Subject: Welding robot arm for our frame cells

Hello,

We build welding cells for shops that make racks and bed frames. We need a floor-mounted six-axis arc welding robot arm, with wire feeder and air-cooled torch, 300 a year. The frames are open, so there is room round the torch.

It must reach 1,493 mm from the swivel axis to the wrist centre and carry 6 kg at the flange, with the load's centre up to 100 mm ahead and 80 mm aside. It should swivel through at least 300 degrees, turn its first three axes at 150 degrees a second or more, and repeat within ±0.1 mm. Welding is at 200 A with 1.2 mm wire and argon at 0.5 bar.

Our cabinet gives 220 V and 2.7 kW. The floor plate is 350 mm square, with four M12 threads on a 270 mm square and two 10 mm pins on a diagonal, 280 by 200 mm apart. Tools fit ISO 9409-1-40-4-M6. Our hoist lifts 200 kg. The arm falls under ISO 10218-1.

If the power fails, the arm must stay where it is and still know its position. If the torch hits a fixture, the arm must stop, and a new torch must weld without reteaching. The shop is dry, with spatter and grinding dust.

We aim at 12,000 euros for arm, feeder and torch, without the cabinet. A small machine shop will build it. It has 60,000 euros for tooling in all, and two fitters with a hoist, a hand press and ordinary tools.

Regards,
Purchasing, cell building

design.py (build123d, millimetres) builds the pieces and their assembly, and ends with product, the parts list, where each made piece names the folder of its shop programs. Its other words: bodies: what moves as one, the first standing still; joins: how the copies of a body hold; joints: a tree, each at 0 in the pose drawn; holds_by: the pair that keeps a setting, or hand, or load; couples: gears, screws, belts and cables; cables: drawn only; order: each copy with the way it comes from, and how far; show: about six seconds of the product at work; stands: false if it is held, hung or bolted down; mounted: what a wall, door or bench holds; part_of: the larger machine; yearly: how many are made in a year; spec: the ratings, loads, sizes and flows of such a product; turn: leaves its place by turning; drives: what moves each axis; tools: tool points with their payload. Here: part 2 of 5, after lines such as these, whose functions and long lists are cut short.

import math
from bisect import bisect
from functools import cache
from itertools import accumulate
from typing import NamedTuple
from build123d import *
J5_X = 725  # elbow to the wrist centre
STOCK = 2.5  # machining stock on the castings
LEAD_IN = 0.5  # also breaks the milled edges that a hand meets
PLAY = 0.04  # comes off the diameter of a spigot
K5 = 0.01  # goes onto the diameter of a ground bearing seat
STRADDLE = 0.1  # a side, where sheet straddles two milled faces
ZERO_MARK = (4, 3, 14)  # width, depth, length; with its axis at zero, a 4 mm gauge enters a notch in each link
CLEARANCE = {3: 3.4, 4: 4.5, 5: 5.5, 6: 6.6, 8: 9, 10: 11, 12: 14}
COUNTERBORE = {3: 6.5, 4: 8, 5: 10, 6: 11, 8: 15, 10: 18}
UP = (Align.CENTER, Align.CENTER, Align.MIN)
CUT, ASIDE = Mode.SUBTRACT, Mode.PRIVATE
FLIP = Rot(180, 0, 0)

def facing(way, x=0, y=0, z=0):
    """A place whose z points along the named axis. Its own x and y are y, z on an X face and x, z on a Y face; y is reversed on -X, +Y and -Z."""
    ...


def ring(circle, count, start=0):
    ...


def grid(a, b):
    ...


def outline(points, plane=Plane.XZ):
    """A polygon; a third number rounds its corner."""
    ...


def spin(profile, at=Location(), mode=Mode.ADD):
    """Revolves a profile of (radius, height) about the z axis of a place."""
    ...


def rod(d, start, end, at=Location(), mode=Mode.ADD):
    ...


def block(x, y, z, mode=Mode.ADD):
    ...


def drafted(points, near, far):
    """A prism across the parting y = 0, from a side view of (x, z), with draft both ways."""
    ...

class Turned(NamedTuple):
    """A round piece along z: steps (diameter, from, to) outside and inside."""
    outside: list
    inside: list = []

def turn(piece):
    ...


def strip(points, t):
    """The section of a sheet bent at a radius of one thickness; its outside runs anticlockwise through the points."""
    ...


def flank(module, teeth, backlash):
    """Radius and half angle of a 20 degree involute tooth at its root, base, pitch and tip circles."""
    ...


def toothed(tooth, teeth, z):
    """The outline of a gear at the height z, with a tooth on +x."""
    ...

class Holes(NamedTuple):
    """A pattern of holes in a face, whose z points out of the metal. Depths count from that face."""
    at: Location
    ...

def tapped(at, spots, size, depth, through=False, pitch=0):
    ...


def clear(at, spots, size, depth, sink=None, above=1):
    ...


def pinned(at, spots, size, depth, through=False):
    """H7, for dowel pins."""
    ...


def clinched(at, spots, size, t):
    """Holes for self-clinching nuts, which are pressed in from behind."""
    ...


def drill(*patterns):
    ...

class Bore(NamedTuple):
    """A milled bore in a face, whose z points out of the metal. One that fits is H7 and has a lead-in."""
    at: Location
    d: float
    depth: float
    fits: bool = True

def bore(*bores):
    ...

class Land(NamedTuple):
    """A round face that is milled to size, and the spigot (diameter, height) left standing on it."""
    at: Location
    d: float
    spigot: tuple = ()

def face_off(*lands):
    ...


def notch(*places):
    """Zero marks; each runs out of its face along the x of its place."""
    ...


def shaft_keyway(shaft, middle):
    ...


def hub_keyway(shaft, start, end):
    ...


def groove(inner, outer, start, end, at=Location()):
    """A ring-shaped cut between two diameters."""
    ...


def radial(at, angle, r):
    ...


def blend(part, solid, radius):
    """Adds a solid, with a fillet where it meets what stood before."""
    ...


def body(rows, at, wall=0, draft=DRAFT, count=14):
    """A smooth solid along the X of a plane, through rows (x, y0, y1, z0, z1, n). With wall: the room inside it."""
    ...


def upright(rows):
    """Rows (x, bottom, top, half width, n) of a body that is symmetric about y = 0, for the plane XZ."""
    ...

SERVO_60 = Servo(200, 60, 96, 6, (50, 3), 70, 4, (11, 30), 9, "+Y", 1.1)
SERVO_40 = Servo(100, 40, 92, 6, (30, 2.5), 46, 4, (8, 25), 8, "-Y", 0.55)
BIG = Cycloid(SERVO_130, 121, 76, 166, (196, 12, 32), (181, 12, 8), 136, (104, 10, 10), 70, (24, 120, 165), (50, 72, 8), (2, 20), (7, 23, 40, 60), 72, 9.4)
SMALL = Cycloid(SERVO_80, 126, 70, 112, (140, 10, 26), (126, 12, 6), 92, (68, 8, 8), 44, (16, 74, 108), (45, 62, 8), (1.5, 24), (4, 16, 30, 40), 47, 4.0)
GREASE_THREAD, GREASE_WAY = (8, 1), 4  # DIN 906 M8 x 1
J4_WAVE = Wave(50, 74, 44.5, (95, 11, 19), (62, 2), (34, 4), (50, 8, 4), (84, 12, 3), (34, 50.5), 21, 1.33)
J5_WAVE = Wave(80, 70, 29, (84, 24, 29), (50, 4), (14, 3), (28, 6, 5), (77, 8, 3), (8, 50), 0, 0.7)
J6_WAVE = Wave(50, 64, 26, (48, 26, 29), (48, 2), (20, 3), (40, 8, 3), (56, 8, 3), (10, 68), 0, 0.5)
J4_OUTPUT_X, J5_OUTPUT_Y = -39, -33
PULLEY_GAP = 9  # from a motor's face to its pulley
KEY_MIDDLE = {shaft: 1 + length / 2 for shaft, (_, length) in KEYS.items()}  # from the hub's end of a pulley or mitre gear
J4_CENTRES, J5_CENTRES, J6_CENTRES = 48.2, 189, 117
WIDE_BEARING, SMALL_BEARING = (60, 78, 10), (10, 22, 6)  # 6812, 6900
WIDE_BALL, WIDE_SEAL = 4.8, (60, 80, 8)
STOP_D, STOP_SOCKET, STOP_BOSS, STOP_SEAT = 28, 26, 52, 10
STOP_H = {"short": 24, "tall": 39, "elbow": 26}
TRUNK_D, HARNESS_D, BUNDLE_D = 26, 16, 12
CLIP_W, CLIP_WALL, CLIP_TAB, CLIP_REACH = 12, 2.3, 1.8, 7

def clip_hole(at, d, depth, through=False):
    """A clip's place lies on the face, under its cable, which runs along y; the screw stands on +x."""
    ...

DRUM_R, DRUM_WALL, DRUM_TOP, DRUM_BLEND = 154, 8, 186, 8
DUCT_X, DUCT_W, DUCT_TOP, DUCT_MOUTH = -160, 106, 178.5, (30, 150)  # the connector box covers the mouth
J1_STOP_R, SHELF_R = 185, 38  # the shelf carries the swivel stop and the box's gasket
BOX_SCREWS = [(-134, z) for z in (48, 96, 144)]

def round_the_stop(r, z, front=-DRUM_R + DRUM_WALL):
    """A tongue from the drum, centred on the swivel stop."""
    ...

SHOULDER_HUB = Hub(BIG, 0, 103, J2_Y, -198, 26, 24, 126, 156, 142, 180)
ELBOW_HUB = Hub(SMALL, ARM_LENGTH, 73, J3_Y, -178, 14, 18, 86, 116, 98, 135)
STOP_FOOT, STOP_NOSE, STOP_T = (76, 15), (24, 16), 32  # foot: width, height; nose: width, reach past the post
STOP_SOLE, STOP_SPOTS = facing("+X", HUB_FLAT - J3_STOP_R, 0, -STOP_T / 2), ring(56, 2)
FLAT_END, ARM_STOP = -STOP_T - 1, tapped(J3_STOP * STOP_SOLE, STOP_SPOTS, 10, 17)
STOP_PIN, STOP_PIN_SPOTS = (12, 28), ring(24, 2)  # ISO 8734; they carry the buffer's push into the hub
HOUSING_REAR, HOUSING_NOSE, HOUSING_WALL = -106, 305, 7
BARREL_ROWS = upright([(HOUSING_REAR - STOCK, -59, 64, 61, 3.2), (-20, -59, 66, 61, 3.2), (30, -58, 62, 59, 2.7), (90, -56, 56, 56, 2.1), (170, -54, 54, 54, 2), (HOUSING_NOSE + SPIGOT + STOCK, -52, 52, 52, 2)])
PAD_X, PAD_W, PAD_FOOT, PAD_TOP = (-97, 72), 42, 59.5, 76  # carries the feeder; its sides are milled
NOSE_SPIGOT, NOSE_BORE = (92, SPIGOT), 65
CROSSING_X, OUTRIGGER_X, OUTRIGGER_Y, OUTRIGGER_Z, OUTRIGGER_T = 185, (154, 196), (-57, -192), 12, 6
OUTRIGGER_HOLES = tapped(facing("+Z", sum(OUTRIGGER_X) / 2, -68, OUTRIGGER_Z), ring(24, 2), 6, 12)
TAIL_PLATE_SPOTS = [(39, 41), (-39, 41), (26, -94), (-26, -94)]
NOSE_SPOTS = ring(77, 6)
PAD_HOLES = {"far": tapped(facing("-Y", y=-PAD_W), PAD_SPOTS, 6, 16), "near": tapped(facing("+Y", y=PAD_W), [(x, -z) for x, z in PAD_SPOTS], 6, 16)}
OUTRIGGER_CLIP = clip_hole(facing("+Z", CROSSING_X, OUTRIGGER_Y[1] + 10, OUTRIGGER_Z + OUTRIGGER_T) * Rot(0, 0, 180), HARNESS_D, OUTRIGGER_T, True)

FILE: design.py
def make_harness_outrigger():
    (rear, front), (root, tip) = OUTRIGGER_X, OUTRIGGER_Y
    with BuildPart() as outrigger:
        extrude(outline([(rear, root, 3), (rear + 7, tip, 6), (front, tip, 6), (front, root, 3)], Plane.XY.offset(OUTRIGGER_Z)), amount=OUTRIGGER_T, dir=(0, 0, 1))
        drill(clear(OUTRIGGER_HOLES.at * Pos(0, 0, OUTRIGGER_T), OUTRIGGER_HOLES.spots, 6, OUTRIGGER_T), OUTRIGGER_CLIP)
    return outrigger.part


# ---------------------------------------------------------------- tail cover
TAIL_PLATE_T = 6
TAIL_MOUTH, TAIL_END, TAIL_WALL, TAIL_BACK = HOUSING_REAR - TAIL_PLATE_T, -304, 4.5, 11
TAIL_ROWS = upright([(TAIL_END, -36, 48, 42, 2.6), (-235, -45, 53, 49, 2.8), (TAIL_MOUTH + STOCK, -59, 63, 60, 3.2)])
KEEL_ROWS = upright([(-284, -34, -2, 24, 3), (-262, -51, 0, 31, 3.5), (-228, -80, 2, 36, 4), (-190, -96, 4, 40, 4.5), (-155, -105, 6, 42, 4.5), (TAIL_MOUTH + STOCK, -113, 8, 44, 4.5)])
TAIL_SCREW_SPOTS = [(27, 20), (-27, 20)]
TAIL_SCREWS = clear(facing("-X", TAIL_END), [(y, -z) for y, z in TAIL_SCREW_SPOTS], 6, TAIL_BACK, sink=6.5)
JUNCTION_T, JUNCTION_NECK = 22, (10, 32)  # the junction block reaches out through a notch in the cover's rim, so that no lead ties the cover
TAIL_NOTCH = (TAIL_MOUTH - JUNCTION_T - 0.5, TAIL_MOUTH), (-75, -35), (JUNCTION_NECK[0] - 0.5, JUNCTION_NECK[1] + 0.5)


@cache
def tail_skin():
    with BuildPart() as tail:
        add(body(TAIL_ROWS, Plane.XZ, draft=0, count=6))
        fillet(tail.faces().sort_by(Axis.X)[0].edges(), 11)
        blend(tail, body(KEEL_ROWS, Plane.XZ, draft=0, count=10), 5)
    return tail.part


@cache
def tail_room():
    with BuildPart() as room:
        add([body(TAIL_ROWS, Plane.XZ, TAIL_WALL, 0, 6), body(KEEL_ROWS[1:], Plane.XZ, TAIL_WALL, 0, 10)])
        block((TAIL_END + TAIL_BACK, 0), (-100, 100), (-200, 100), Mode.INTERSECT)
    return room.part


def make_tail_cover():
    with BuildPart() as tail:
        add(tail_skin())
        add(tail_room(), mode=CUT)
        face_off(Land(facing("+X", TAIL_MOUTH), 260))
        block(*TAIL_NOTCH, CUT)
        drill(TAIL_SCREWS)
    return tail.part


# ---------------------------------------------------------------- forearm tube
TUBE_R, TUBE_END, TUBE_BORE, TUBE_FLOOR = 54, 434, 88, 16
TUBE_PAD_X, TUBE_PAD_TOP = (352, 388), 65  # the torch cable rests here
TUBE_SEAM = 0.5
TUBE_START = HOUSING_NOSE + TUBE_SEAM - STOCK  # as cast
TUBE_REAR, TUBE_FRONT = facing("-X", HOUSING_NOSE + TUBE_SEAM), facing("+X", TUBE_END)
TUBE_BORES = [Bore(TUBE_REAR, NOSE_SPIGOT[0], NOSE_SPIGOT[1] - TUBE_SEAM), Bore(TUBE_FRONT, TUBE_BORE, 18)]
TUBE_BOLTS = Holes(facing("+X", HOUSING_NOSE + TUBE_FLOOR), NOSE_SPOTS, CLEARANCE[6], TUBE_FLOOR - NOSE_SPIGOT[1], seat=(10.5, 0, 4))
RING_SPOTS = ring(97, 6, 30)
TUBE_RING_HOLES = tapped(TUBE_FRONT, RING_SPOTS, 4, 10)
TUBE_SIDE_HOLES = tapped(facing("+Y", 408, TUBE_R), ring(14, 2, 90), 5, 9, True)  # for a cable holder; set screws close them
TUBE_PLUG = (TUBE_SIDE_HOLES.d, 6)


@cache
def tube_skin():
    with BuildPart() as tube:
        spin([(0, TUBE_START), (TUBE_R - 3, TUBE_START), (TUBE_R + 1, HOUSING_NOSE + 5, 6), (TUBE_R - 1, TUBE_END + STOCK), (0, TUBE_END + STOCK)], facing("+X"))
        drafted([(TUBE_PAD_X[0], 40), (TUBE_PAD_X[1], 40), (TUBE_PAD_X[1], TUBE_PAD_TOP, 3), (TUBE_PAD_X[0], TUBE_PAD_TOP, 3)], 14, -14)
    return tube.part


@cache
def tube_room():
    floor, wide = HOUSING_NOSE + TUBE_FLOOR + 2, TUBE_BORE / 2 + 2
    with BuildPart() as room:
        spin([(0, HOUSING_NOSE - 25), (NOSE_BORE / 2, HOUSING_NOSE - 25), (NOSE_BORE / 2, floor), (wide, floor, 2), (wide, TUBE_END - 19), (TUBE_BORE / 2 - STOCK, TUBE_END - 14),
              (TUBE_BORE / 2 - STOCK, TUBE_END + 25), (0, TUBE_END + 25)], facing("+X"))
    return room.part


def make_forearm_tube():
    with BuildPart() as tube:
        add(tube_skin())
        add(tube_room(), mode=CUT)
        face_off(Land(TUBE_REAR, 120), Land(TUBE_FRONT, 120))
        bore(*TUBE_BORES)
        drill(TUBE_BOLTS, TUBE_RING_HOLES, TUBE_SIDE_HOLES)
    return tube.part


# ---------------------------------------------------------------- wrist fork and its covers
FORK_REAR, FORK_R, FORK_W, FORK_ROUND_X = TUBE_END + 16, 57, 66, 512
SPINDLE_END, FORK_ROOT = 466, 482  # the two faces of the wall that the J4 shaft is screwed to
LEAD_WAY = 24  # through that wall
GAP_X, GAP_W = 642, 37  # the wrist body swings here
BAY_R, BAY_FLOOR, BAY_END = 43, 54, 628  # the belts' bays
WINDOW_D = 58  # lets a driver reach the root's screws
J5_MOTOR_X, J6_MOTOR_X = J5_X - J5_CENTRES, J5_X - J6_CENTRES
PLATE_T, PLATE_SLIDE = 4, 2
PLATE_SLOTS = {"J4": [(-41, 0), (21, 40), (21, -40)], "J5": [(-41, 0), (41, 26), (41, -26)], "J6": [(-31, 0), (31, 17), (31, -17)]}
COVER_H, COVER_R, COVER_WALL, COVER_SCREW_R = 25, 55, 4, 47.5
COVER_SPOTS = [(J5_X + COVER_SCREW_R, 0), (FORK_ROUND_X - COVER_SCREW_R, 0), *[(x, z) for x in (FORK_ROUND_X + 37, J5_X - 37) for z in (COVER_SCREW_R, -COVER_SCREW_R)]]
FORK_MIDDLE, FORK_SIDE_R = (FORK_ROUND_X + J5_X) / 2, COVER_R + 0.5
FORK_SEAT_R = FORK_R - (FORK_R - FORK_SIDE_R) * FORK_W / (FORK_W + STOCK)  # where a cover's seat meets the draft
NEAR_SIDE, FAR_SIDE, FORK_FACE = facing("+Y", y=FORK_W), facing("-Y", y=-FORK_W), facing("-X", FORK_REAR)
J5_SEAT = facing("-Y", J5_X, J5_OUTPUT_Y - J5_WAVE.rim[1])
FORK_BORES = {"near": [Bore(facing("+Y", J5_X, FORK_W), WIDE_BEARING[1], 21), Bore(facing("+Y", J5_X, FORK_W - 21), 73, 9, False)],
              "far": [Bore(facing("-Y", J5_X, -FORK_W), J5_WAVE.rim[0] + 1, FORK_W + J5_OUTPUT_Y - J5_WAVE.rim[1], False), Bore(J5_SEAT, J5_WAVE.body, 21)],
              "rear": [Bore(FORK_FACE, WIDE_BEARING[0], SPINDLE_END - FORK_REAR), Bore(facing("-X", SPINDLE_END), LEAD_WAY, FORK_ROOT - SPINDLE_END + 1, False)]}
J5_CASE_HOLES = tapped(J5_SEAT, J5_WAVE.case_spots, 3, 9)
SPINDLE_SPOTS = ring(44, 8, 22.5)
FORK_BOLTS = clear(facing("-X", SPINDLE_END), SPINDLE_SPOTS, 6, FORK_ROOT - SPINDLE_END)
FORK_COVER_HOLES = {"near": tapped(NEAR_SIDE, COVER_SPOTS, 4, 10), "far": tapped(FAR_SIDE, COVER_SPOTS, 4, 10)}
FORK_PLATE_HOLES = {"near": tapped(facing("+Y", J6_MOTOR_X, BAY_FLOOR), PLATE_SLOTS["J6"], 4, 12), "far": tapped(facing("-Y", J5_MOTOR_X, -BAY_FLOOR), PLATE_SLOTS["J5"], 4, 10, True)}
J4_ZERO_R, J5_ZERO_R = 50, 43.5
FORK_ZERO = radial(FORK_FACE, 180, J4_ZERO_R)
J5_GAUGE_HOLE = pinned(NEAR_SIDE, [(J5_X, J5_ZERO_R)], ZERO_MARK[0], FORK_W - GAP_W, True)  # a pin passes through it into the wrist body's notch


def stadium(r, start=FORK_ROUND_X, end=J5_X, y=0):
    with BuildSketch(Plane.XZ.offset(-y)) as sketch:
        with Locations(((start + end) / 2, 0)):
            SlotCenterToCenter(end - start, 2 * r)
    return sketch.sketch


@cache
def fork_skin():
    side = FORK_W + STOCK
    with BuildPart() as fork:
        for y in (side, -side):
            loft([stadium(FORK_R), stadium(FORK_SIDE_R, y=y)], ruled=True)
        spin([(0, FORK_REAR - STOCK), (TUBE_R, FORK_REAR - STOCK), (TUBE_R, FORK_REAR + 14), (TUBE_R - 3, FORK_ROUND_X + 10), (0, FORK_ROUND_X + 10)], facing("+X"))
    return fork.part


@cache
def fork_room():
    """The motors' room with its windows, the gap between the cheeks, and the cored bores."""
    wall = BAY_FLOOR - 10
    with BuildPart() as room:
        with BuildPart():
            block((FORK_ROOT - 2, GAP_X - 8), (-wall, wall), (-46, 46))
            extrude(stadium(46), amount=wall, both=True, mode=Mode.INTERSECT)
            fillet(edges().filter_by(Axis.X), 4)
        extrude(outline([(GAP_X, -GAP_W, 8), (J5_X + 80, -GAP_W), (J5_X + 80, GAP_W), (GAP_X, GAP_W, 8)], Plane.XY), amount=80, both=True)
        rod(WINDOW_D, GAP_X - 12, GAP_X + 5, facing("+X"))
        rod(WIDE_BEARING[0] - 2 * STOCK, FORK_REAR - 25, SPINDLE_END - STOCK, facing("+X"))
        for way in (1, -1):
            extrude(stadium(BAY_R - STOCK, end=BAY_END, y=way * (BAY_FLOOR + STOCK)), amount=35, dir=(0, way, 0))
        rod(73 - 2 * STOCK, 0, FORK_W + 25, facing("+Y", J5_X))
        rod(J5_WAVE.body - 2 * STOCK, 0, FORK_W + 25, facing("-Y", J5_X))
        with BuildSketch(Plane.XZ):  # the J5 motor and its plugs pass here
            with Locations((J5_MOTOR_X, 3.5)):
                RectangleRounded(68, 73, 5)
        extrude(amount=BAY_FLOOR + 5)
        with BuildSketch(Plane.XZ):  # the J6 motor's window, and one for the hand that lays the leads
            with Locations((J6_MOTOR_X, 4)):
                RectangleRounded(47, 55, 5)
            with Locations((FORK_ROOT + 40, 0)):
                RectangleRounded(84, 76, 16)
        extrude(amount=-BAY_FLOOR - 5)
        rod(54, FORK_ROOT - 5, FORK_ROOT + STOCK, facing("+X"), CUT)  # the boss under the root's screws
    return room.part


ROOT_CUT = (26, -28, 20)  # the root's seat, milled from the near side: half height, lowest y, cutter


def make_wrist_fork():
    with BuildPart() as fork:
        add(fork_skin())
        add(fork_room(), mode=CUT)
        face_off(Land(NEAR_SIDE * Pos(J5_X, 0), 700), Land(FAR_SIDE * Pos(J5_X, 0), 700), Land(FORK_FACE, 120))
        milled = [fork.faces().sort_by(axis)[end] for axis, end in ((Axis.X, 0), (Axis.Y, 0), (Axis.Y, -1))]
        chamfer([edge for face in milled for edge in face.outer_wire().edges()], LEAD_IN)
        for way in (1, -1):
            extrude(stadium(BAY_R, end=BAY_END, y=way * BAY_FLOOR), amount=20, dir=(0, way, 0), mode=CUT)
        with BuildSketch(Plane.XZ.offset(-ROOT_CUT[1])):
            with Locations((FORK_ROOT + ROOT_CUT[2] / 2, 0)):
                SlotCenterToCenter(2 * ROOT_CUT[0], ROOT_CUT[2], rotation=90)
        extrude(amount=-100, mode=CUT)
        bore(*(b for bores in FORK_BORES.values() for b in bores))
        drill(J5_CASE_HOLES, FORK_BOLTS, J5_GAUGE_HOLE, *FORK_COVER_HOLES.values(), *FORK_PLATE_HOLES.values())
        notch(FORK_ZERO)
    return fork.part


COVER_SEAT = 12  # under the screws' heads
COVER_HOLES = Holes(facing("+Y", y=COVER_H), COVER_SPOTS, CLEARANCE[4], COVER_H, seat=(7.5, COVER_H - COVER_SEAT, 1))


@cache
def cover_skin():
    with BuildPart() as cover:
        loft([stadium(COVER_R + 0.3, y=-STOCK), stadium(COVER_R - 3, y=COVER_H)], ruled=True)
        fillet(cover.faces().sort_by(Axis.Y)[-1].edges(), 9)
    return cover.part


@cache
def cover_room():
    with BuildPart() as room:
        loft([stadium(COVER_R - COVER_WALL - 1, y=-STOCK), stadium(COVER_R - COVER_WALL - 3.5, y=COVER_H - COVER_WALL)], ruled=True)
        fillet(room.faces().sort_by(Axis.Y)[-1].edges(), 5)
        for x, z in COVER_SPOTS:
            spin([(0, -STOCK), (6.5, -STOCK), (7.5, COVER_H), (0, COVER_H)], facing("+Y", x, 0, z), CUT)
    return room.part


def make_side_cover():
    with BuildPart() as cover:
        add(cover_skin())
        add(cover_room(), mode=CUT)
        face_off(Land(facing("-Y", J5_X), 700))
        drill(COVER_HOLES)
    return cover.part


# ---------------------------------------------------------------- wrist body
WRIST_R, WRIST_W, WRIST_NOSE_R, WRIST_NOSE = 47, 35, 33.5, 52
WRIST_BORE, WRIST_FLOOR = 38, -25
WRIST_ROOF, WRIST_THROAT = WRIST_W - 15, 34  # the trunnion's screws end blind in the roof
# O-rings seal the gears' room to the J5 output and the J6 case, each in a groove in the floor of its pilot
WRIST_RING, WRIST_GROOVE = (40, 2), (3, 1.6)  # groove: width, depth below the face that closes it
WRIST_RING_FACES = {"far": facing("-Y", y=J5_OUTPUT_Y), "nose": facing("+X", WRIST_NOSE + J6_WAVE.rim[1] - J6_WAVE.rim[2])}
TRUNNION_SPOTS = ring(49, 4, 45)
WRIST_LANDS = {"near": Land(facing("+Y", y=WRIST_W), 100), "far": Land(facing("-Y", y=-WRIST_W), 100), "nose": Land(facing("+X", WRIST_NOSE), 74)}
WRIST_BORES = {"near": [Bore(WRIST_LANDS["near"].at, WRIST_BORE, WRIST_W - WRIST_FLOOR)], "far": [Bore(WRIST_LANDS["far"].at, J5_WAVE.output[0], WRIST_W + J5_OUTPUT_Y)],
               "nose": [Bore(WRIST_LANDS["nose"].at, J6_WAVE.rim[0], J6_WAVE.rim[2] - J6_WAVE.rim[1] + 0.5)]}
WRIST_HOLES = {"near": tapped(WRIST_LANDS["near"].at, TRUNNION_SPOTS, 4, 9.5),
               "far": clear(facing("-Y", y=J5_OUTPUT_Y), J5_WAVE.output_spots, 5, WRIST_FLOOR - J5_OUTPUT_Y),
               "nose": tapped(WRIST_LANDS["nose"].at, J6_WAVE.case_spots, 3, 8)}
WRIST_ZEROS = {"near": radial(WRIST_LANDS["near"].at, 90, J5_ZERO_R), "nose": radial(WRIST_LANDS["nose"].at, 90, J6_WAVE.body / 2)}
WRIST_GREASE = [tapped(facing(way, z=z), [(0, 0)], GREASE_THREAD[0], 14, True, GREASE_THREAD[1]) for way, z in (("+Z", WRIST_R), ("-Z", -WRIST_R))]  # the mitre gears run in NLGI 00 grease


@cache
def wrist_skin():
    side = WRIST_W + STOCK
    with BuildPart() as wrist:
        spin([(0, -side), (WRIST_R - 1, -side), (WRIST_R, 0), (WRIST_R - 1, side), (0, side)], facing("+Y"))
        blend(wrist, Solid.make_cylinder(WRIST_NOSE_R, WRIST_NOSE + STOCK, Plane.YZ), 3)
    return wrist.part


@cache
def wrist_room():
    """The mitre gears' room."""
    neck, floor = WRIST_BORE / 2 - STOCK, WRIST_FLOOR + STOCK
    with BuildPart() as room:
        spin([(0, floor), (34, floor, 6), (34, WRIST_ROOF, 6), (neck, WRIST_ROOF), (neck, WRIST_W + 25), (0, WRIST_W + 25)], facing("+Y"))
        rod(WRIST_THROAT, 10, WRIST_NOSE + 25, facing("+X"))
    return room.part


def make_wrist_body():
    with BuildPart() as wrist:
        add(wrist_skin())
        add(wrist_room(), mode=CUT)
        face_off(*WRIST_LANDS.values())
        bore(*(b for bores in WRIST_BORES.values() for b in bores))
        for at in WRIST_RING_FACES.values():
            groove(sum(WRIST_RING) - WRIST_GROOVE[0], sum(WRIST_RING) + WRIST_GROOVE[0], -WRIST_GROOVE[1], 0, at)
        drill(*WRIST_HOLES.values(), *WRIST_GREASE)
        notch(*WRIST_ZEROS.values())
    return wrist.part


# ---------------------------------------------------------------- motor adapters and input pinions
ADAPTER_SPIGOT, ORING, ORING_GROOVE = 7, 2, (-5, -2, 1.6)  # groove: from, to, depth
SEAL_SHOULDER = 4  # its width
TRACK_CONE = (2, 4)  # rise, length; it opens the lip, which the teeth pass with 3 mm a side
PORT_RING, PORT_RING_SEAT = (5, 1.5), (8, 1.2)  # seals the grease inlet on the reducer's case
BACKLASH = 0.06
END_WASHER = (30, 6)  # bridges the pinion's bore under the tightened screw


def adapter_sizes(drive):
    thick, spigot, across = drive.adapter
    pilot, recess = drive.servo.pilot[0], thick - drive.servo.pilot[1] - 0.5
    return Turned([(spigot - PLAY, -ADAPTER_SPIGOT, 0), (across, 0, thick)],
                  [(drive.seal[1] - 2 * SEAL_SHOULDER, -ADAPTER_SPIGOT, drive.seal_seat), (drive.seal[1], drive.seal_seat, recess), (pilot, recess, thick)])


def adapter_holes(drive):
    return clear(facing("+Z", z=drive.adapter[0]), drive.servo.spots, drive.servo.screw, drive.adapter[0])


def adapter_port(drive):
    """The grease inlet beside the motor: its thread, and the way on to the reducer."""
    thick = drive.adapter[0]
    return (tapped(facing("+Z", 0, drive.inlet, thick), [(0, 0)], GREASE_THREAD[0], 10, pitch=GREASE_THREAD[1]),
            Holes(facing("-Z", 0, drive.inlet), [(0, 0)], GREASE_WAY, thick, seat=(*PORT_RING_SEAT, 1)))


def adapter(drive):
    start, end, deep = ORING_GROOVE
    r = drive.adapter[1] / 2
    with BuildPart() as plate:
        turn(adapter_sizes(drive))
        spin([(r - deep, start), (r, start), (r, end), (r - deep, end)], mode=CUT)
        drill(adapter_holes(drive), *adapter_port(drive))
    return plate.part


def make_large_adapter():
    return adapter(BIG)


def make_small_adapter():
    return adapter(SMALL)


def pinion_sizes(drive):
    """The seal runs on the hub; the hob runs out over the neck."""
    (module, teeth), (start, hub, neck, end) = drive.spline, drive.pinion
    return Turned([(drive.seal[0], start, hub), (math.floor(module * (teeth - 3)), hub, neck), (module * (teeth + 2), neck, end)], [(drive.servo.shaft[0], start, end)])


def pinion(drive):
    (module, teeth), (start, hub, neck, end), track = drive.spline, drive.pinion, drive.seal[0] / 2
    with BuildPart() as gear:
        turn(pinion_sizes(drive))
        spin([(track, hub - TRACK_CONE[1]), (track, hub), (track - TRACK_CONE[0], hub)], mode=CUT)
        with BuildPart(mode=CUT):
            rod(module * (teeth + 4), neck, end)
            extrude(toothed(flank(module, teeth, BACKLASH), teeth, neck), amount=end - neck, dir=(0, 0, 1), mode=CUT)
        hub_keyway(drive.servo.shaft[0], start, end)
    return gear.part


def make_large_pinion():
    return pinion(BIG)


def make_small_pinion():
    return pinion(SMALL)


def make_end_washer():
    with BuildPart() as washer:
        rod(END_WASHER[0], 0, END_WASHER[1])
        rod(CLEARANCE[6], 0, END_WASHER[1], mode=CUT)
    return washer.part


# ---------------------------------------------------------------- stops and arm covers
SHOULDER_COVER_T, ELBOW_COVER_H, ELBOW_COVER_T, ELBOW_COVER_SEAT = 3, 46, 3, 5
HARNESS_PLUG, GLAND_THREAD = 26, 32  # the glands are split, and their holes pass the harness's plug
GLAND_HOLE = GLAND_THREAD + 0.4


def stop_sizes(kind):
    high = STOP_H[kind]
    return Turned([(STOP_D - PLAY, -STOP_SOCKET, high)], [(CLEARANCE[8], -STOP_SOCKET, high - STOP_SEAT), (COUNTERBORE[8], high - STOP_SEAT, high)])


def make_short_stop_post():
    return turned(stop_sizes("short"))


def make_tall_stop_post():
    return turned(stop_sizes("tall"))


ELBOW_POST = Land(Location(), STOP_FOOT[0], (STOP_D, STOP_H["elbow"]))
STOP_SIDE = [(STOP_SOLE.position.X, STOP_FOOT[0] / 2), (STOP_SOLE.position.X + STOP_FOOT[1], STOP_FOOT[0] / 2), (STOP_NOSE[1], STOP_NOSE[0] / 2)]
STOP_OUTLINE = [*((x, -y) for x, y in STOP_SIDE), *STOP_SIDE[::-1]]
STOP_BOLTS = clear(STOP_SOLE * Pos(0, 0, STOP_FOOT[1]), STOP_SPOTS, ARM_STOP.d, STOP_FOOT[1], sink=0, above=42)
STOP_PIN_HOLES = Holes(STOP_SOLE * FLIP, STOP_PIN_SPOTS, STOP_PIN[0] + 0.1, STOP_PIN[1] / 2 + 0.5, through=False)


def make_elbow_stop():
    with BuildPart() as stop:
        extrude(outline(STOP_OUTLINE, Plane.XY), amount=STOP_T, dir=(0, 0, -1))
        rod(STOP_D - PLAY, 0, STOP_H["elbow"])
        chamfer(stop.edges().sort_by(Axis.Z)[-1], LEAD_IN)
        drill(STOP_BOLTS, STOP_PIN_HOLES)
    return stop.part


def make_shoulder_cover():
    with BuildPart() as cover:
        rod(SHOULDER_HUB.cover, 0, SHOULDER_COVER_T)
        rod(GLAND_HOLE, 0, SHOULDER_COVER_T, mode=CUT)
        drill(clear(facing("+Z", z=SHOULDER_COVER_T), SHOULDER_HUB.cover_holes.spots, 4, SHOULDER_COVER_T))
    return cover.part


def make_elbow_cover():
    r, top, t = ELBOW_HUB.cover / 2, ELBOW_COVER_H, ELBOW_COVER_T
    spots = ELBOW_HUB.cover_holes.spots
    with BuildPart() as cover:
        spin([(GLAND_HOLE / 2, top), (r - 3, top, 12), (r, 0), (r - t, 0), (r - t - 2.7, top - t, 9), (GLAND_HOLE / 2, top - t)])
        with BuildPart():
            for x, y in spots:
                rod(13, 0, top, Pos(x, y))
            spin([(0, top - 1), (r - 4, top - 1, 11), (r - 1, 0), (0, 0)], mode=Mode.INTERSECT)
        drill(clear(facing("+Z", z=top), spots, 4, top, sink=top - ELBOW_COVER_SEAT))
    return cover.part


# ---------------------------------------------------------------- connector box
BOX_T, BOX_W, BOX_FRONT = 2, DUCT_W + STRADDLE, -118
BOX_SIDE = [(BOX_FRONT, 184), (-234, 184), (-307, 68), (-254, 27), (DUCT_X - 1, 27)]
GASKET = (10, 5)  # the roof laps over duct and shelf, and squeezes it by 30%
BOX_EARTH = Holes(facing("+Z", -215, 50, BOX_SIDE[-1][1] + BOX_T), [(0, 0)], 6, BOX_T)  # for a clinch stud, masked round it
SLOPE = Vector(BOX_SIDE[2][0] - BOX_SIDE[1][0], 0, BOX_SIDE[2][1] - BOX_SIDE[1][1]).normalized()
CONNECTOR_DOWN, CONNECTOR_STEP = 42, 78
# Hole, flange, screw spacing and length. The shells differ, so that no plug fits another's socket
SHELLS = {"Power": (29, 39, 31, 56), "Encoder": (25, 35, 27, 42), "Application": (22, 32, 25, 38)}
CONNECTORS = [Plane(Vector(BOX_SIDE[1][0], k * CONNECTOR_STEP, BOX_SIDE[1][1]) + SLOPE * CONNECTOR_DOWN, (0, 1, 0), (SLOPE.Z, 0, -SLOPE.X)).location for k in (1, 0, -1)]
CONNECTOR_HOLES = [clinched(at, grid(shell[2], shell[2]), 3, BOX_T) for at, shell in zip(CONNECTORS, SHELLS.values())]
HATCH, HATCH_T, HATCH_OPENING, HATCH_AT, HATCH_SPOTS = (84, 128), 4, (65, 104), (-201, 104), grid(72, 116)
HATCH_HOLES = clinched(facing("+Z", *HATCH_AT, BOX_T), HATCH_SPOTS, 4, BOX_T)
CELL, CELL_STEP, CELL_Y, CELL_CLAMP, CELL_CLAMP_T = (26, 50), 35, 23, (56, 30), 3  # size C
CELL_PAD, CELL_SPACER = (20, 28, 3), 28  # the spacers stop the clamp with its foam squeezed by a third
CLAMP_SPOTS = [(0, CELL_Y - 8), (0, CELL_Y + 8)]
BOARD, BOARD_T, BOARD_Y, BOARD_SPOTS, BOARD_LIFT = (52, 34), 1.6, -30, grid(44, 26), 5
BOARD_HOLE, BOARD_CELL_PLUGS, BOARD_OUTLET = 3.2, [(10, 8), (-10, 8)], (0, -11)
HATCH_TAPPED = [tapped(Location(), CLAMP_SPOTS, 4, HATCH_T, True), tapped(Pos(0, BOARD_Y), BOARD_SPOTS, 3, HATCH_T, True)]


def make_box_wrap():
    with BuildPart() as wrap:
        extrude(outline(strip(BOX_SIDE, BOX_T)), amount=BOX_W, both=True)
        extrude(round_the_stop(SHELF_R - GASKET[0], DUCT_TOP, BOX_FRONT), amount=10, mode=CUT)
        rod(2 * DRUM_R - 2, DUCT_TOP, DRUM_TOP, mode=CUT)
        for at, shell in zip(CONNECTORS, SHELLS.values()):
            rod(shell[0], -BOX_T, 0, at, CUT)
        drill(*CONNECTOR_HOLES, BOX_EARTH)
    return wrap.part


def make_box_side():
    corners = [*BOX_SIDE[:-1], (BOX_FRONT, BOX_SIDE[-1][1])]
    with BuildPart() as side:
        extrude(outline([(*p, 2 * BOX_T) for p in corners], Plane.XY), amount=BOX_T, dir=(0, 0, 1))
        drill(clear(facing("+Z", z=BOX_T), BOX_SCREWS, 6, BOX_T))
    return side.part


def make_box_hatch_side():
    with BuildPart() as side:
        add(make_box_side())
        with BuildSketch():
            with Locations(HATCH_AT):
                RectangleRounded(*HATCH_OPENING, 3)
        extrude(amount=BOX_T, mode=CUT)
        drill(HATCH_HOLES)
    return side.part


def make_battery_hatch():
    """z = 0 is its inner face."""
    with BuildPart() as hatch:
        with BuildSketch():
            RectangleRounded(*HATCH, 6)
        extrude(amount=-HATCH_T)
        drill(clear(Location(), HATCH_SPOTS, 4, HATCH_T), *HATCH_TAPPED)
    return hatch.part


def make_cell_clamp():
    with BuildPart() as clamp:
        with BuildSketch():
            with Locations((0, CELL_Y)):
                RectangleRounded(*CELL_CLAMP, 4)
        extrude(amount=CELL_CLAMP_T)
        drill(clear(facing("+Z", z=CELL_CLAMP_T), CLAMP_SPOTS, 4, CELL_CLAMP_T))
    return clamp.part


def make_battery_board():
    with BuildPart() as board:
        Box(*BOARD, BOARD_T, align=UP)
        drill(Holes(facing("+Z", z=BOARD_T), BOARD_SPOTS, BOARD_HOLE, BOARD_T))
    return board.part


# ---------------------------------------------------------------- J4: tail plate, motor plates, shaft and front bearing
TAIL_PLATE_CORNERS = [(61, 64, 41), (44, -114, 26)]  # of the barrel and the keel
TAIL_WINDOW = (36, -J4_CENTRES - PLATE_SLIDE)  # width, lower centre
BELT_WINDOW = (52, 66, (-26, 2))  # diameter, width, from and to: the belt goes in here, and both its spans can be seen and plucked
TIP_ROOM = 9
JUNCTION_SPOTS = [(42, 20), (-42, 20)]
TAIL_PLATE_TOP = facing("+Z", z=TAIL_PLATE_T)
EAR_CLIP = clip_hole(facing("-Z", -67, -80), BUNDLE_D, TAIL_PLATE_T, True)  # keeps the J3 motor's leads from the lower arm
CLIP_SPACER = (10, 25)  # stands that clip off, behind the J3 buffer's way
# The six wrist leads twist over 0.6 m, between a clip on the J4 axis in the tail and a clamping grommet in the fork; nylon bushes line the mouths between
LEAD_BRACKET_T, LEAD_BRACKET_Y, LEAD_BRACKET_TOP, LEAD_BRACKET_SPOTS = 2, (34, 53), 8, [(39, 2), (48, 2)]
AXIS_CLIP = clinched(facing("+Z", TAIL_MOUTH - 24, 0, -BUNDLE_D / 2 - CLIP_WALL) * Rot(0, 0, 90), EAR_CLIP.spots, 5, LEAD_BRACKET_T)
LEAD_BRACKET_BOLTS = clear(facing("-X", TAIL_MOUTH - LEAD_BRACKET_T), [(y, -z) for y, z in LEAD_BRACKET_SPOTS], 4, LEAD_BRACKET_T)
WRIST_LEAD, GROMMET_SPOTS = 4, ring(13, 6, 30)
LEAD_GROMMET = Turned([(LEAD_WAY + 0.6, SPINDLE_END + 1, FORK_ROOT), (30, FORK_ROOT, FORK_ROOT + 2)])
LEAD_BUSH = Turned([(16.05, -11, 0), (20, 0, 1.5)], [(14, -11, 1.5)])
TAIL_PLATE_TAPPED = [tapped(TAIL_PLATE_TOP, [(y, x - J4_CENTRES) for x, y in PLATE_SLOTS["J4"]] + JUNCTION_SPOTS + LEAD_BRACKET_SPOTS, 4, TAIL_PLATE_T, True),
                     tapped(TAIL_PLATE_TOP, TAIL_SCREW_SPOTS, 6, TAIL_PLATE_T, True), EAR_CLIP]

PLATE_SIDES = {"J4": [(31, 46, 5), (13, 46, 4), (4, 33, 3), (-31, 33, 6), (-50, 8, 6)], "J5": [(34, 15, 6), (50, 17, 3), (50, 33, 4), (-31, 33, 6), (-50, 8, 6)],
               "J6": [(40, 24, 5), (-22, 24, 6), (-40, 7, 6)]}
PILOT_PLAY = 0.3


def mirrored(side, across):
    """A whole outline from its half; across: 0 mirrors x, 1 mirrors y."""
    return side + [(*(-v if k == across else v for k, v in enumerate(p[:2])), *p[2:]) for p in side[::-1]]


def make_tail_plate():
    with BuildPart() as plate:
        barrel, keel = TAIL_PLATE_CORNERS
        for side in ([barrel, (barrel[0], BARREL_ROWS[0][1], barrel[2])], [(keel[0], 0), keel]):
            extrude(outline(mirrored(side, 0), Plane.XY), amount=TAIL_PLATE_T, dir=(0, 0, 1))
        with BuildSketch():
            with Locations(EAR_CLIP.places()[0] * Pos(6, 0) * FLIP):
                RectangleRounded(26, CLIP_W + 6, 4)
        extrude(amount=TAIL_PLATE_T)
        with BuildSketch():
            d, wide, (low, high) = BELT_WINDOW
            Circle(d / 2)
            with Locations((0, (low + high) / 2)):
                RectangleRounded(wide, high - low, 6)
            with Locations((0, TAIL_WINDOW[1] / 2)):
                SlotCenterToCenter(-TAIL_WINDOW[1], TAIL_WINDOW[0], rotation=90)
            off = abs(SERVO_60.spots[0][0])  # room for the tips of the motor's screws: the upper two open into the window
            with Locations((0, off - J4_CENTRES)):
                SlotCenterToCenter(2 * off, TIP_ROOM)
            with Locations((off, -off - J4_CENTRES), (-off, -off - J4_CENTRES)):
                Circle(TIP_ROOM / 2)
        extrude(amount=TAIL_PLATE_T, mode=CUT)
        drill(clear(TAIL_PLATE_TOP, TAIL_PLATE_SPOTS, 5, TAIL_PLATE_T), *TAIL_PLATE_TAPPED)
    return plate.part


def make_lead_bracket():
    """In the elbow housing's frame."""
    t, (inner, outer), (x, _, top) = LEAD_BRACKET_T, LEAD_BRACKET_Y, AXIS_CLIP.at.position
    knee, rear, front = TAIL_MOUTH - 4 * t, x - 9, x + 9
    with BuildPart() as bracket:
        extrude(outline(strip([(knee, top - t), (TAIL_MOUTH, top - t), (TAIL_MOUTH, LEAD_BRACKET_TOP)], t), Plane.XZ.offset(-inner)), amount=outer - inner, dir=(0, 1, 0))
        extrude(outline([(knee, inner), (knee, outer), (rear, 28, 4), (rear, -8, 3), (front, -8, 3), (front, 27, 4)], Plane.XY.offset(top)), amount=t, dir=(0, 0, -1))
        drill(LEAD_BRACKET_BOLTS, AXIS_CLIP)
    return bracket.part


def plate_holes(servo):
    return tapped(facing("+Z", z=PLATE_T), servo.spots, servo.screw, PLATE_T, True)


def motor_plate(joint, servo):
    """It slides along x to tension the belt."""
    with BuildPart() as plate:
        extrude(outline(mirrored(PLATE_SIDES[joint], 1), Plane.XY), amount=PLATE_T, dir=(0, 0, 1))
        with BuildSketch():
            Circle((servo.pilot[0] + PILOT_PLAY) / 2)
            with Locations(PLATE_SLOTS[joint]):
                SlotCenterToCenter(2 * PLATE_SLIDE, CLEARANCE[4])
        extrude(amount=PLATE_T, mode=CUT)
        drill(plate_holes(servo))
    return plate.part


def make_tail_motor_plate():
    return motor_plate("J4", SERVO_60)


def make_large_motor_plate():
    return motor_plate("J5", SERVO_60)


def make_small_motor_plate():
    return motor_plate("J6", SERVO_40)


# The J4 shaft, along the forearm's axis
SHAFT_TUBE, SHAFT_TUBE_X, SHAFT_SPIGOT = (40, 4), (-9, 390), (31.7, 12)
WELD_BEVEL = (3, 4)  # rise, length; both butts are TIG welded right through, with the spigots as backing
SLEEVE, SLEEVE_X, SLEEVE_SEAT = (18, 1), (-104, -22), 18.1
HUB_FLANGE_X, SPINDLE_X, SPINDLE_BORE = J4_OUTPUT_X + 8, 410, 22
SHAFT_HUB = Turned([(J4_WAVE.recess[0] - PLAY, J4_OUTPUT_X - 3, J4_OUTPUT_X), (J4_WAVE.output[0], J4_OUTPUT_X, HUB_FLANGE_X), (SHAFT_TUBE[0], HUB_FLANGE_X, SHAFT_TUBE_X[0]),
                    (SHAFT_SPIGOT[0], SHAFT_TUBE_X[0], SHAFT_TUBE_X[0] + SHAFT_SPIGOT[1])],
                   [(SLEEVE_SEAT, J4_OUTPUT_X - 3, SLEEVE_X[1]), (SLEEVE[0] - 2 * SLEEVE[1], SLEEVE_X[1], SHAFT_TUBE_X[0] + SHAFT_SPIGOT[1])])
SHAFT_HUB_BOLTS = clear(facing("+Z", z=HUB_FLANGE_X), J4_WAVE.output_spots, 4, HUB_FLANGE_X - J4_OUTPUT_X)
# Both 6812 bearings are pressed on their shafts, against a shoulder; their outer rings float in H7 bores.
SPINDLE_SEAT = (WIDE_BEARING[0] + K5, TUBE_END + 1 - WIDE_BEARING[2], TUBE_END + 1)
SPINDLE = Turned([(SHAFT_SPIGOT[0], SHAFT_TUBE_X[1] - SHAFT_SPIGOT[1], SHAFT_TUBE_X[1]), (SHAFT_TUBE[0], SHAFT_TUBE_X[1], SPINDLE_X), (63, SPINDLE_X, SPINDLE_SEAT[1]), SPINDLE_SEAT,
                  (WIDE_BEARING[0] - PLAY, SPINDLE_SEAT[2], SPINDLE_END)], [(SPINDLE_BORE, SHAFT_TUBE_X[1] - SHAFT_SPIGOT[1], SPINDLE_END)])
SPINDLE_HOLES = tapped(facing("+Z", z=SPINDLE_END), SPINDLE_SPOTS, 6, 16)
RING_D, RING_X, RING_SHOULDER = 112, (TUBE_END - 15, FORK_REAR - 2), (73, TUBE_END + 2, TUBE_END + 5)
BEARING_RING = Turned([(TUBE_BORE - PLAY, RING_X[0], TUBE_END), (RING_D, TUBE_END, RING_X[1])], [(WIDE_BEARING[1], RING_X[0], RING_SHOULDER[1]), RING_SHOULDER, (WIDE_SEAL[1], RING_SHOULDER[2], RING_X[1])])
RING_BOLTS = clear(facing("+Z", z=RING_X[1]), RING_SPOTS, 4, RING_X[1] - TUBE_END, sink=5)
RING_ZERO = radial(RING_BOLTS.at, 180, J4_ZERO_R)


def turned(piece, *holes):
    with BuildPart() as part:
        turn(piece)
        drill(*holes)
    return part.part


def pipe(d, wall, start, end):
    with BuildPart() as part:
        rod(d, start, end)
        rod(d - 2 * wall, start, end, mode=CUT)
    return part.part


def shaft_end(piece, holes, butt, way):
    """The shoulder that meets the tube is bevelled for the weld."""
    r, (rise, length) = SHAFT_TUBE[0] / 2, WELD_BEVEL
    with BuildPart() as end:
        turn(piece)
        spin([(r - rise, butt), (r, butt), (r, butt + way * length)], mode=CUT)
        drill(holes)
    return end.part


def make_shaft_hub():
    return shaft_end(SHAFT_HUB, SHAFT_HUB_BOLTS, SHAFT_TUBE_X[0], -1)


def make_shaft_tube():
    return pipe(*SHAFT_TUBE, *SHAFT_TUBE_X)


def make_shaft_spindle():
    return shaft_end(SPINDLE, SPINDLE_HOLES, SHAFT_TUBE_X[1], 1)


def make_guard_sleeve():
    """Keeps the wrist's leads off the reducer's fast input shaft."""
    return pipe(*SLEEVE, *SLEEVE_X)


def make_bearing_ring():
    with BuildPart() as bearing_ring:
        turn(BEARING_RING)
        drill(RING_BOLTS)
        notch(RING_ZERO)
    return bearing_ring.part


# ---------------------------------------------------------------- wrist: trunnion and cross shaft along the J5 axis, tool flange
MITRE_MODULE, MITRE_TEETH, MITRE_FACE, MITRE_HUB, MITRE_SCREW_Z = 1.5, 18, 6, (20, 25), 21
MITRE_SEAT = 13  # one gear's hub bears on a shoulder, the other on a spacer that is chosen for 0.1 of backlash
MITRE_KEY_Z = MITRE_HUB[1] - KEY_MIDDLE[SMALL_BEARING[0]]
PULLEY_Y = BAY_FLOOR + PULLEY_GAP
TRUNNION_Y, TRUNNION_COLLAR, SMALL_BEARINGS_Y = 26, (64, 56, 62), (28, 46)
# A lip seal and an O-ring keep the mitre gears' grease from the belt's bay
CROSS_SEAL, CROSS_CONE = (10, 26, 7), (0.75, 2)  # cone: rise, length
CROSS_SEAL_Y = TRUNNION_COLLAR[2] - CROSS_SEAL[2]
TRUNNION_RING, TRUNNION_GROOVE = (35, 1.5), (35.7, WRIST_BORE, 29, 31)  # groove: root, bore, from, to
CIRCLIP_Y, CIRCLIP_GROOVE = SMALL_BEARINGS_Y[1] + SMALL_BEARING[2], (23, 1.1)  # DIN 472 22 x 1
TRUNNION = Turned([(WRIST_BORE - PLAY, TRUNNION_Y, WRIST_W), (WIDE_BEARING[0] + K5, WRIST_W, TRUNNION_COLLAR[1]), TRUNNION_COLLAR],
                  [(18, TRUNNION_Y, SMALL_BEARINGS_Y[0]), (SMALL_BEARING[1], SMALL_BEARINGS_Y[0], CROSS_SEAL_Y), (CROSS_SEAL[1], CROSS_SEAL_Y, TRUNNION_COLLAR[2])])
TRUNNION_BOLTS = clear(facing("+Z", z=TRUNNION_COLLAR[2]), TRUNNION_SPOTS, 4, TRUNNION_COLLAR[2] - WRIST_W, sink=15)
CROSS_COLLAR = (13, SMALL_BEARINGS_Y[0] + SMALL_BEARING[2], SMALL_BEARINGS_Y[1])
CROSS_TRACK = (CROSS_SEAL[0] - PLAY, CIRCLIP_Y + 1, PULLEY_Y)  # the bearing passes over it without touching
CROSS_SHAFT = Turned([(SMALL_BEARING[0] + K5, 10, CROSS_COLLAR[1]), CROSS_COLLAR, (SMALL_BEARING[0] + K5, CROSS_COLLAR[2], CROSS_TRACK[1]), CROSS_TRACK, (SERVO_40.shaft[0] - 0.02, PULLEY_Y, PULLEY_Y + 20)])
CROSS_KEYS = [(SMALL_BEARING[0], MITRE_KEY_Z), (SERVO_40.shaft[0], PULLEY_Y + KEY_MIDDLE[SERVO_40.shaft[0]])]  # shaft, middle

# ISO 9409-1-40-4-M6
J6_OUTPUT_X, FLANGE_X = WRIST_NOSE + J6_WAVE.length, 90
FLANGE_D, FLANGE_RECESS, FLANGE_SPOTS, DOWEL_SPOT = 50, (25, 6), ring(40, 4, 45), (0, -20)
TOOL_FLANGE = Turned([(J6_WAVE.recess[0] - PLAY, J6_OUTPUT_X - 2, J6_OUTPUT_X), (J6_WAVE.output[0], J6_OUTPUT_X, J6_OUTPUT_X + 2), (FLANGE_D, J6_OUTPUT_X + 2, FLANGE_X)])
FLANGE_FACE = facing("+Z", z=FLANGE_X)
FLANGE_BOLTS = clear(FLANGE_FACE, J6_WAVE.output_spots, 3, FLANGE_X - J6_OUTPUT_X, sink=3.5)
FLANGE_HOLES = tapped(FLANGE_FACE, FLANGE_SPOTS, 6, FLANGE_X - J6_OUTPUT_X, True)
DOWEL_HOLE = pinned(FLANGE_FACE, [DOWEL_SPOT], 6, FLANGE_X - J6_OUTPUT_X, True)
FLANGE_ZERO = radial(FLANGE_FACE, 90, FLANGE_D / 2 - 1)


def make_trunnion():
    with BuildPart() as trunnion:
        turn(TRUNNION)
        rod(CIRCLIP_GROOVE[0], CIRCLIP_Y, CIRCLIP_Y + CIRCLIP_GROOVE[1], mode=CUT)
        groove(*TRUNNION_GROOVE)
        drill(TRUNNION_BOLTS)
    return trunnion.part


def make_cross_shaft():
    track = CROSS_TRACK[0] / 2
    with BuildPart() as shaft:
        turn(CROSS_SHAFT)
        spin([(track, PULLEY_Y - CROSS_CONE[1]), (track, PULLEY_Y), (track - CROSS_CONE[0], PULLEY_Y)], mode=CUT)
        for key in CROSS_KEYS:
            shaft_keyway(*key)
    return shaft.part


def make_tool_flange():
    with BuildPart() as flange:
        turn(TOOL_FLANGE)
        bore(Bore(FLANGE_FACE, *FLANGE_RECESS))
        drill(FLANGE_BOLTS, FLANGE_HOLES, DOWEL_HOLE)
        notch(FLANGE_ZERO)
    return flange.part


# ---------------------------------------------------------------- torch; round pieces lie along z, the tool axis
INSULATOR_X = FLANGE_X + 4
INSULATOR = Turned([(FLANGE_RECESS[0] - 2 * PLAY, FLANGE_X - 4, FLANGE_X), (FLANGE_D + 6, FLANGE_X, INSULATOR_X)])
INSULATOR_HOLES = [clear(facing("+Z", z=INSULATOR_X), FLANGE_SPOTS, 6, INSULATOR_X - FLANGE_X), Holes(facing("+Z", z=INSULATOR_X), [DOWEL_SPOT], 6.1, INSULATOR_X - FLANGE_X)]
TORCH_LEAN = 11.5  # brings the wire's tip toward the J6 axis
MOUNT = Rot(0, TORCH_LEAN, 0)  # the frame of sensor and torch
BRACKET_T, BRACKET_W, BRACKET_TOP, BRACKET_END = 6, 48, 56, 181
SENSOR_X, SENSOR_Z, SENSOR_W, SENSOR_SPOTS = (186, 258), 32, 44, [(173, 10), (173, -10)]
TORCH_Z, CLAMP_X, CLAMP_D, CLAMP_BORE, CLAMP_GAP, CLAMP_FOOT = 91, (186, 242), 52, 34, 1, 23.5
CLAMP = Turned([(CLAMP_D, *CLAMP_X)], [(CLAMP_BORE, *CLAMP_X)])
CLAMP_MIDDLE = sum(CLAMP_X) / 2
CAP_BOLTS = clear(facing("+Y", 0, CLAMP_D / 2, CLAMP_MIDDLE), grid(42.5, 26), 4, CLAMP_D / 2, sink=CLAMP_D / 2 - 7)
SADDLE_FACE = facing("+Y", 0, -CLAMP_GAP / 2, CLAMP_MIDDLE)
SADDLE_HOLES = tapped(SADDLE_FACE, CAP_BOLTS.spots, 4, 20, True)
SADDLE_BOLTS = clear(SADDLE_FACE, [(0, 15), (0, -15)], 4, CLAMP_FOOT, sink=CLAMP_FOOT - CLAMP_GAP / 2 - 2)
# Pins locate the sensor on the bracket and the saddle on the sensor; the saddle's rear pin stands into the bush and keys the torch
TORCH_PIN, TORCH_PIN_PLAY, SENSOR_PIN_SPOTS, KEY_H = (4, 14), 0.05, [(164, 16), (164, -16)], 2.5
SADDLE_PINS = pinned(facing("-Y", 0, -CLAMP_FOOT, CLAMP_MIDDLE), ring(47, 2, -90), TORCH_PIN[0], CLAMP_FOOT - CLAMP_BORE / 2 + 0.2, True)
BODY_D, BODY_END_D, BODY_X, BODY_WAIST, LINER_BORE = 26, 22, (174, 241), (195, 229), 6  # boot, bush and nut shut in all of the body
NECK_D, NECK_STUB, NECK_X, NECK_BEND, NECK_END = 16, 12.5, (216, 294), (13, 100), 38  # bend: angle, radius
BUSH = Turned([(CLAMP_BORE, CLAMP_X[0], BODY_WAIST[1] + 1)], [(BODY_END_D + 0.1, CLAMP_X[0], BODY_WAIST[0]), (BODY_D + 0.1, BODY_WAIST[0], BODY_WAIST[1] + 1)])
KEY_HOLE = Holes(facing("-Y", 0, -CLAMP_BORE / 2, CLAMP_MIDDLE), SADDLE_PINS.spots[:1], TORCH_PIN[0] + TORCH_PIN_PLAY, KEY_H + 0.5, through=False)
TORCH_BODY = Turned([(BODY_END_D, BODY_X[0], BODY_WAIST[0]), (BODY_D, *BODY_WAIST), (BODY_END_D, BODY_WAIST[1], BODY_X[1])], [(LINER_BORE, *BODY_X)])
# A union nut draws the neck into a 60 degree cone, which carries the current; two O-rings on its stub hold the gas, and a lug in a slot clocks it
CONE_D, NUT_PITCH, NUT_RELIEF = 17, 1, (20.4, BODY_END_D, BODY_WAIST[1], BODY_WAIST[1] + 2)
CONE_RISE = 1 / math.tan(math.radians(30))
NECK_SEAT = [(CONE_D / 2, BODY_X[1]), (NECK_STUB / 2, BODY_X[1] - (CONE_D - NECK_STUB) / 2 * CONE_RISE), (NECK_STUB / 2, NECK_X[0] - 1)]
NECK_RING, NECK_GROOVES = (10, 1.5), [(10.2, NECK_STUB, z, z + 2) for z in (221, 228)]
NECK_SLOT, NECK_COLLAR = (3, 2.5), (20, BODY_X[1] + 0.5, BODY_X[1] + 3)  # slot: width, depth
NECK_NUT, NUT_FLATS = Turned([(31, NUT_RELIEF[3], CLAMP_X[1] + 6)], [(BODY_END_D, NUT_RELIEF[3], NECK_COLLAR[2]), (NECK_D + 0.4, NECK_COLLAR[2], CLAMP_X[1] + 6)]), 27
NIPPLE_HOLE = tapped(facing("-Z", z=BODY_X[0]), [(0, 0)], 12, 14, pitch=1)  # takes the cable's end
NECK_TIP = Pos(0, -NECK_BEND[1], NECK_X[1]) * Rot(NECK_BEND[0], 0, 0) * Pos(0, NECK_BEND[1], NECK_END)


def make_flange_insulator():
    return turned(INSULATOR, *INSULATOR_HOLES)


BRACKET_FOOT = facing("+X", INSULATOR_X + BRACKET_T)
SCREW_BUSH = Turned([(8, -5.5, 0), (12, 0, 1.5)], [(6.2, -5.5, 1.5)])  # insulates a bracket screw
BRACKET_HOLES = [Holes(BRACKET_FOOT, FLANGE_SPOTS, SCREW_BUSH.outside[0][0] + 0.2, BRACKET_T), Holes(BRACKET_FOOT, [DOWEL_SPOT], 6.1, BRACKET_T), clear(MOUNT * facing("+Z", z=BRACKET_TOP), SENSOR_SPOTS, 5, BRACKET_T)]
BRACKET_PINS = pinned(BRACKET_HOLES[2].at, SENSOR_PIN_SPOTS, TORCH_PIN[0], BRACKET_T, True)


def make_torch_bracket():
    """In the flange's frame."""
    lean, end = math.radians(TORCH_LEAN), (MOUNT * Pos(BRACKET_END, 0, BRACKET_TOP)).position
    knee = (BRACKET_TOP - INSULATOR_X * math.sin(lean)) / math.cos(lean)
    with BuildPart() as bracket:
        extrude(outline(strip([(end.X, end.Z), (INSULATOR_X, knee), (INSULATOR_X, -FLANGE_D / 2 - 4)], BRACKET_T)), amount=BRACKET_W / 2, both=True)
        fillet(bracket.edges().filter_by(Axis.X).group_by(Axis.Z)[0], 14)
        drill(*BRACKET_HOLES, BRACKET_PINS)
    return bracket.part


def make_clamp_saddle():
    with BuildPart() as saddle:
        turn(CLAMP)
        block((-CLAMP_D, CLAMP_D), (-CLAMP_FOOT, -CLAMP_GAP / 2), CLAMP_X, Mode.INTERSECT)
        drill(SADDLE_HOLES, SADDLE_BOLTS, SADDLE_PINS)
    return saddle.part


def make_clamp_cap():
    with BuildPart() as cap:
        turn(CLAMP)
        block((-CLAMP_D, CLAMP_D), (CLAMP_GAP / 2, CLAMP_D), CLAMP_X, Mode.INTERSECT)
        drill(CAP_BOLTS)
    return cap.part


def make_torch_bush():
    """Insulates the torch from its clamp."""
    with BuildPart() as bush:
        turn(BUSH)
        drill(KEY_HOLE)
        spin([(0, -KEY_HOLE.depth), (KEY_HOLE.d / 2, -KEY_HOLE.depth), (0, -KEY_HOLE.depth - 0.3 * KEY_HOLE.d)], KEY_HOLE.places()[0], CUT)  # the drill's point
    return bush.part


def make_torch_body():
    with BuildPart() as torch_body:
        turn(TORCH_BODY)
        groove(*NUT_RELIEF)
        spin([(0, BODY_X[1]), *NECK_SEAT, (0, NECK_SEAT[-1][1])], mode=CUT)
        block((-NECK_SLOT[0] / 2, NECK_SLOT[0] / 2), (0, BODY_D), (BODY_X[1] - NECK_SLOT[1], BODY_X[1]), CUT)
        drill(NIPPLE_HOLE)
    return torch_body.part


# ---------------------------------------------------------------- wire feeder, in the elbow housing's frame
FEEDER_X, FEEDER_W, FEEDER_Z, FEEDER_BEVEL = (-107, 141), 82, (91, 278), 20
CASE_T, HOOD_T, CARRIER_T, TAB = 2, 1.2, 3, 18
COAT_ROOM = 0.3  # under the case, for the four layers of powder between it and the hood or cover
CARRIER_X, CARRIER_LEGS, CARRIER_Z, FEEDER_LIFT = (-98, 132), (-62, 96), (60, 81), 10
FEET = [(x, y) for x in (-83, 117) for y in (56, -56)]
FOOT_BUSH = Turned([(7, -CASE_T, 0), (12, 0, 1.5)], [(5.2, -CASE_T, 1.5)])  # with the nylon feet, these insulate the case from the robot
VENTS = [(34, z) for z in range(110, 151, 10)]
WIRE_Y, WIRE_Z = 36, 190
HOOD_LIP = [(224, 1), (224, 68), (202, 71), (202, FEEDER_W - 1)]  # z, y of its lower edge
FLOOR, ROOF = facing("-Z", z=FEEDER_Z[0]), facing("+Z", z=FEEDER_Z[1])
CASE_FRONT, CASE_REAR = facing("+X", FEEDER_X[1]), facing("-X", FEEDER_X[0])
HOOD_SPOTS = {"roof": [(FEEDER_X[0] + 10, 30), (FEEDER_X[1] - 10, 30)], "floor": [(-60, -72), (94, -72)]}
DRIVE_SPOTS, VALVE_SPOTS = [(0, 0), (80, 0)], [(-62, 38), (-62, 54)]  # seen from below
SOCKET_HOLE, SOCKET_SPOTS = 42.5, ring(55, 3, 30)
REAR_PORTS = {"wire": (WIRE_Y, WIRE_Z, 12), "gas": (-46, 112, 12), "current": (52, 130, 16), "leads": (0, 108, 16)}  # y, z, thread
CASE_NUTS = [*(clinched(face, [(x, way * y) for x, y in HOOD_SPOTS[name] for way in (1, -1)], 4, CASE_T) for name, face in (("roof", ROOF), ("floor", FLOOR))),
             clinched(CASE_FRONT * Pos(WIRE_Y, WIRE_Z), SOCKET_SPOTS, 4, CASE_T), clinched(CASE_FRONT, [(-30, 104)], 4, CASE_T)]
CARRIER_NUTS = clinched(facing("+Z", z=CARRIER_Z[1]), FEET, 5, CARRIER_T)
CARRIER_HOLES = [clear(holes.at * Pos(0, 0, STRADDLE + CARRIER_T), holes.spots, 6, CARRIER_T) for holes in PAD_HOLES.values()]


def make_feeder_carrier():
    w, (low, top) = PAD_W + STRADDLE + CARRIER_T, CARRIER_Z
    with BuildPart() as carrier:
        extrude(outline(strip([(w, low), (w, top), (-w, top), (-w, low)], CARRIER_T), Plane.YZ.offset(CARRIER_LEGS[0])), amount=CARRIER_LEGS[1] - CARRIER_LEGS[0], dir=(1, 0, 0))
        with BuildSketch(Plane.XY.offset(top)):
            with Locations((sum(CARRIER_X) / 2, 0)):
                Rectangle(CARRIER_X[1] - CARRIER_X[0], 2 * (w - 2 * CARRIER_T))
            with Locations([(x, 0) for x, y in FEET[::2]]):
                RectangleRounded(30, 2 * FEET[0][1] + 20, 5)
        extrude(amount=-CARRIER_T)
        drill(CARRIER_NUTS, *CARRIER_HOLES)
    return carrier.part


def make_feeder_case():
    (rear, front), (low, top), w = FEEDER_X, FEEDER_Z, FEEDER_W - HOOD_T - 1.3
    tab = w - FEEDER_BEVEL
    with BuildPart() as case:
        extrude(outline(strip([(rear + TAB, top), (rear, top), (rear, low), (front, low), (front, top), (front - TAB, top)], CASE_T)), amount=w, both=True)
        side = [(tab, top + 1), (tab, top - 2 * CASE_T), (w, top - 2 * CASE_T - FEEDER_BEVEL), (w, low - 1)]
        extrude(outline(mirrored(side, 0), Plane.YZ), amount=front - rear, both=True, mode=Mode.INTERSECT)
        rod(SOCKET_HOLE, -CASE_T, 0, CASE_FRONT * Pos(WIRE_Y, WIRE_Z), CUT)
        for y, z, d in REAR_PORTS.values():
            rod(d + 0.4, -CASE_T, 0, CASE_REAR * Pos(y, -z), CUT)
        with BuildSketch(CASE_FRONT):
            with Locations(VENTS):
                SlotOverall(44, 3)
        extrude(amount=-CASE_T, mode=CUT)
        drill(*CASE_NUTS, Holes(FLOOR, FEET, FOOT_BUSH.outside[0][0] + 0.2, CASE_T), clear(FLOOR, DRIVE_SPOTS, 5, CASE_T), clear(FLOOR, VALVE_SPOTS, 4, CASE_T))
    return case.part
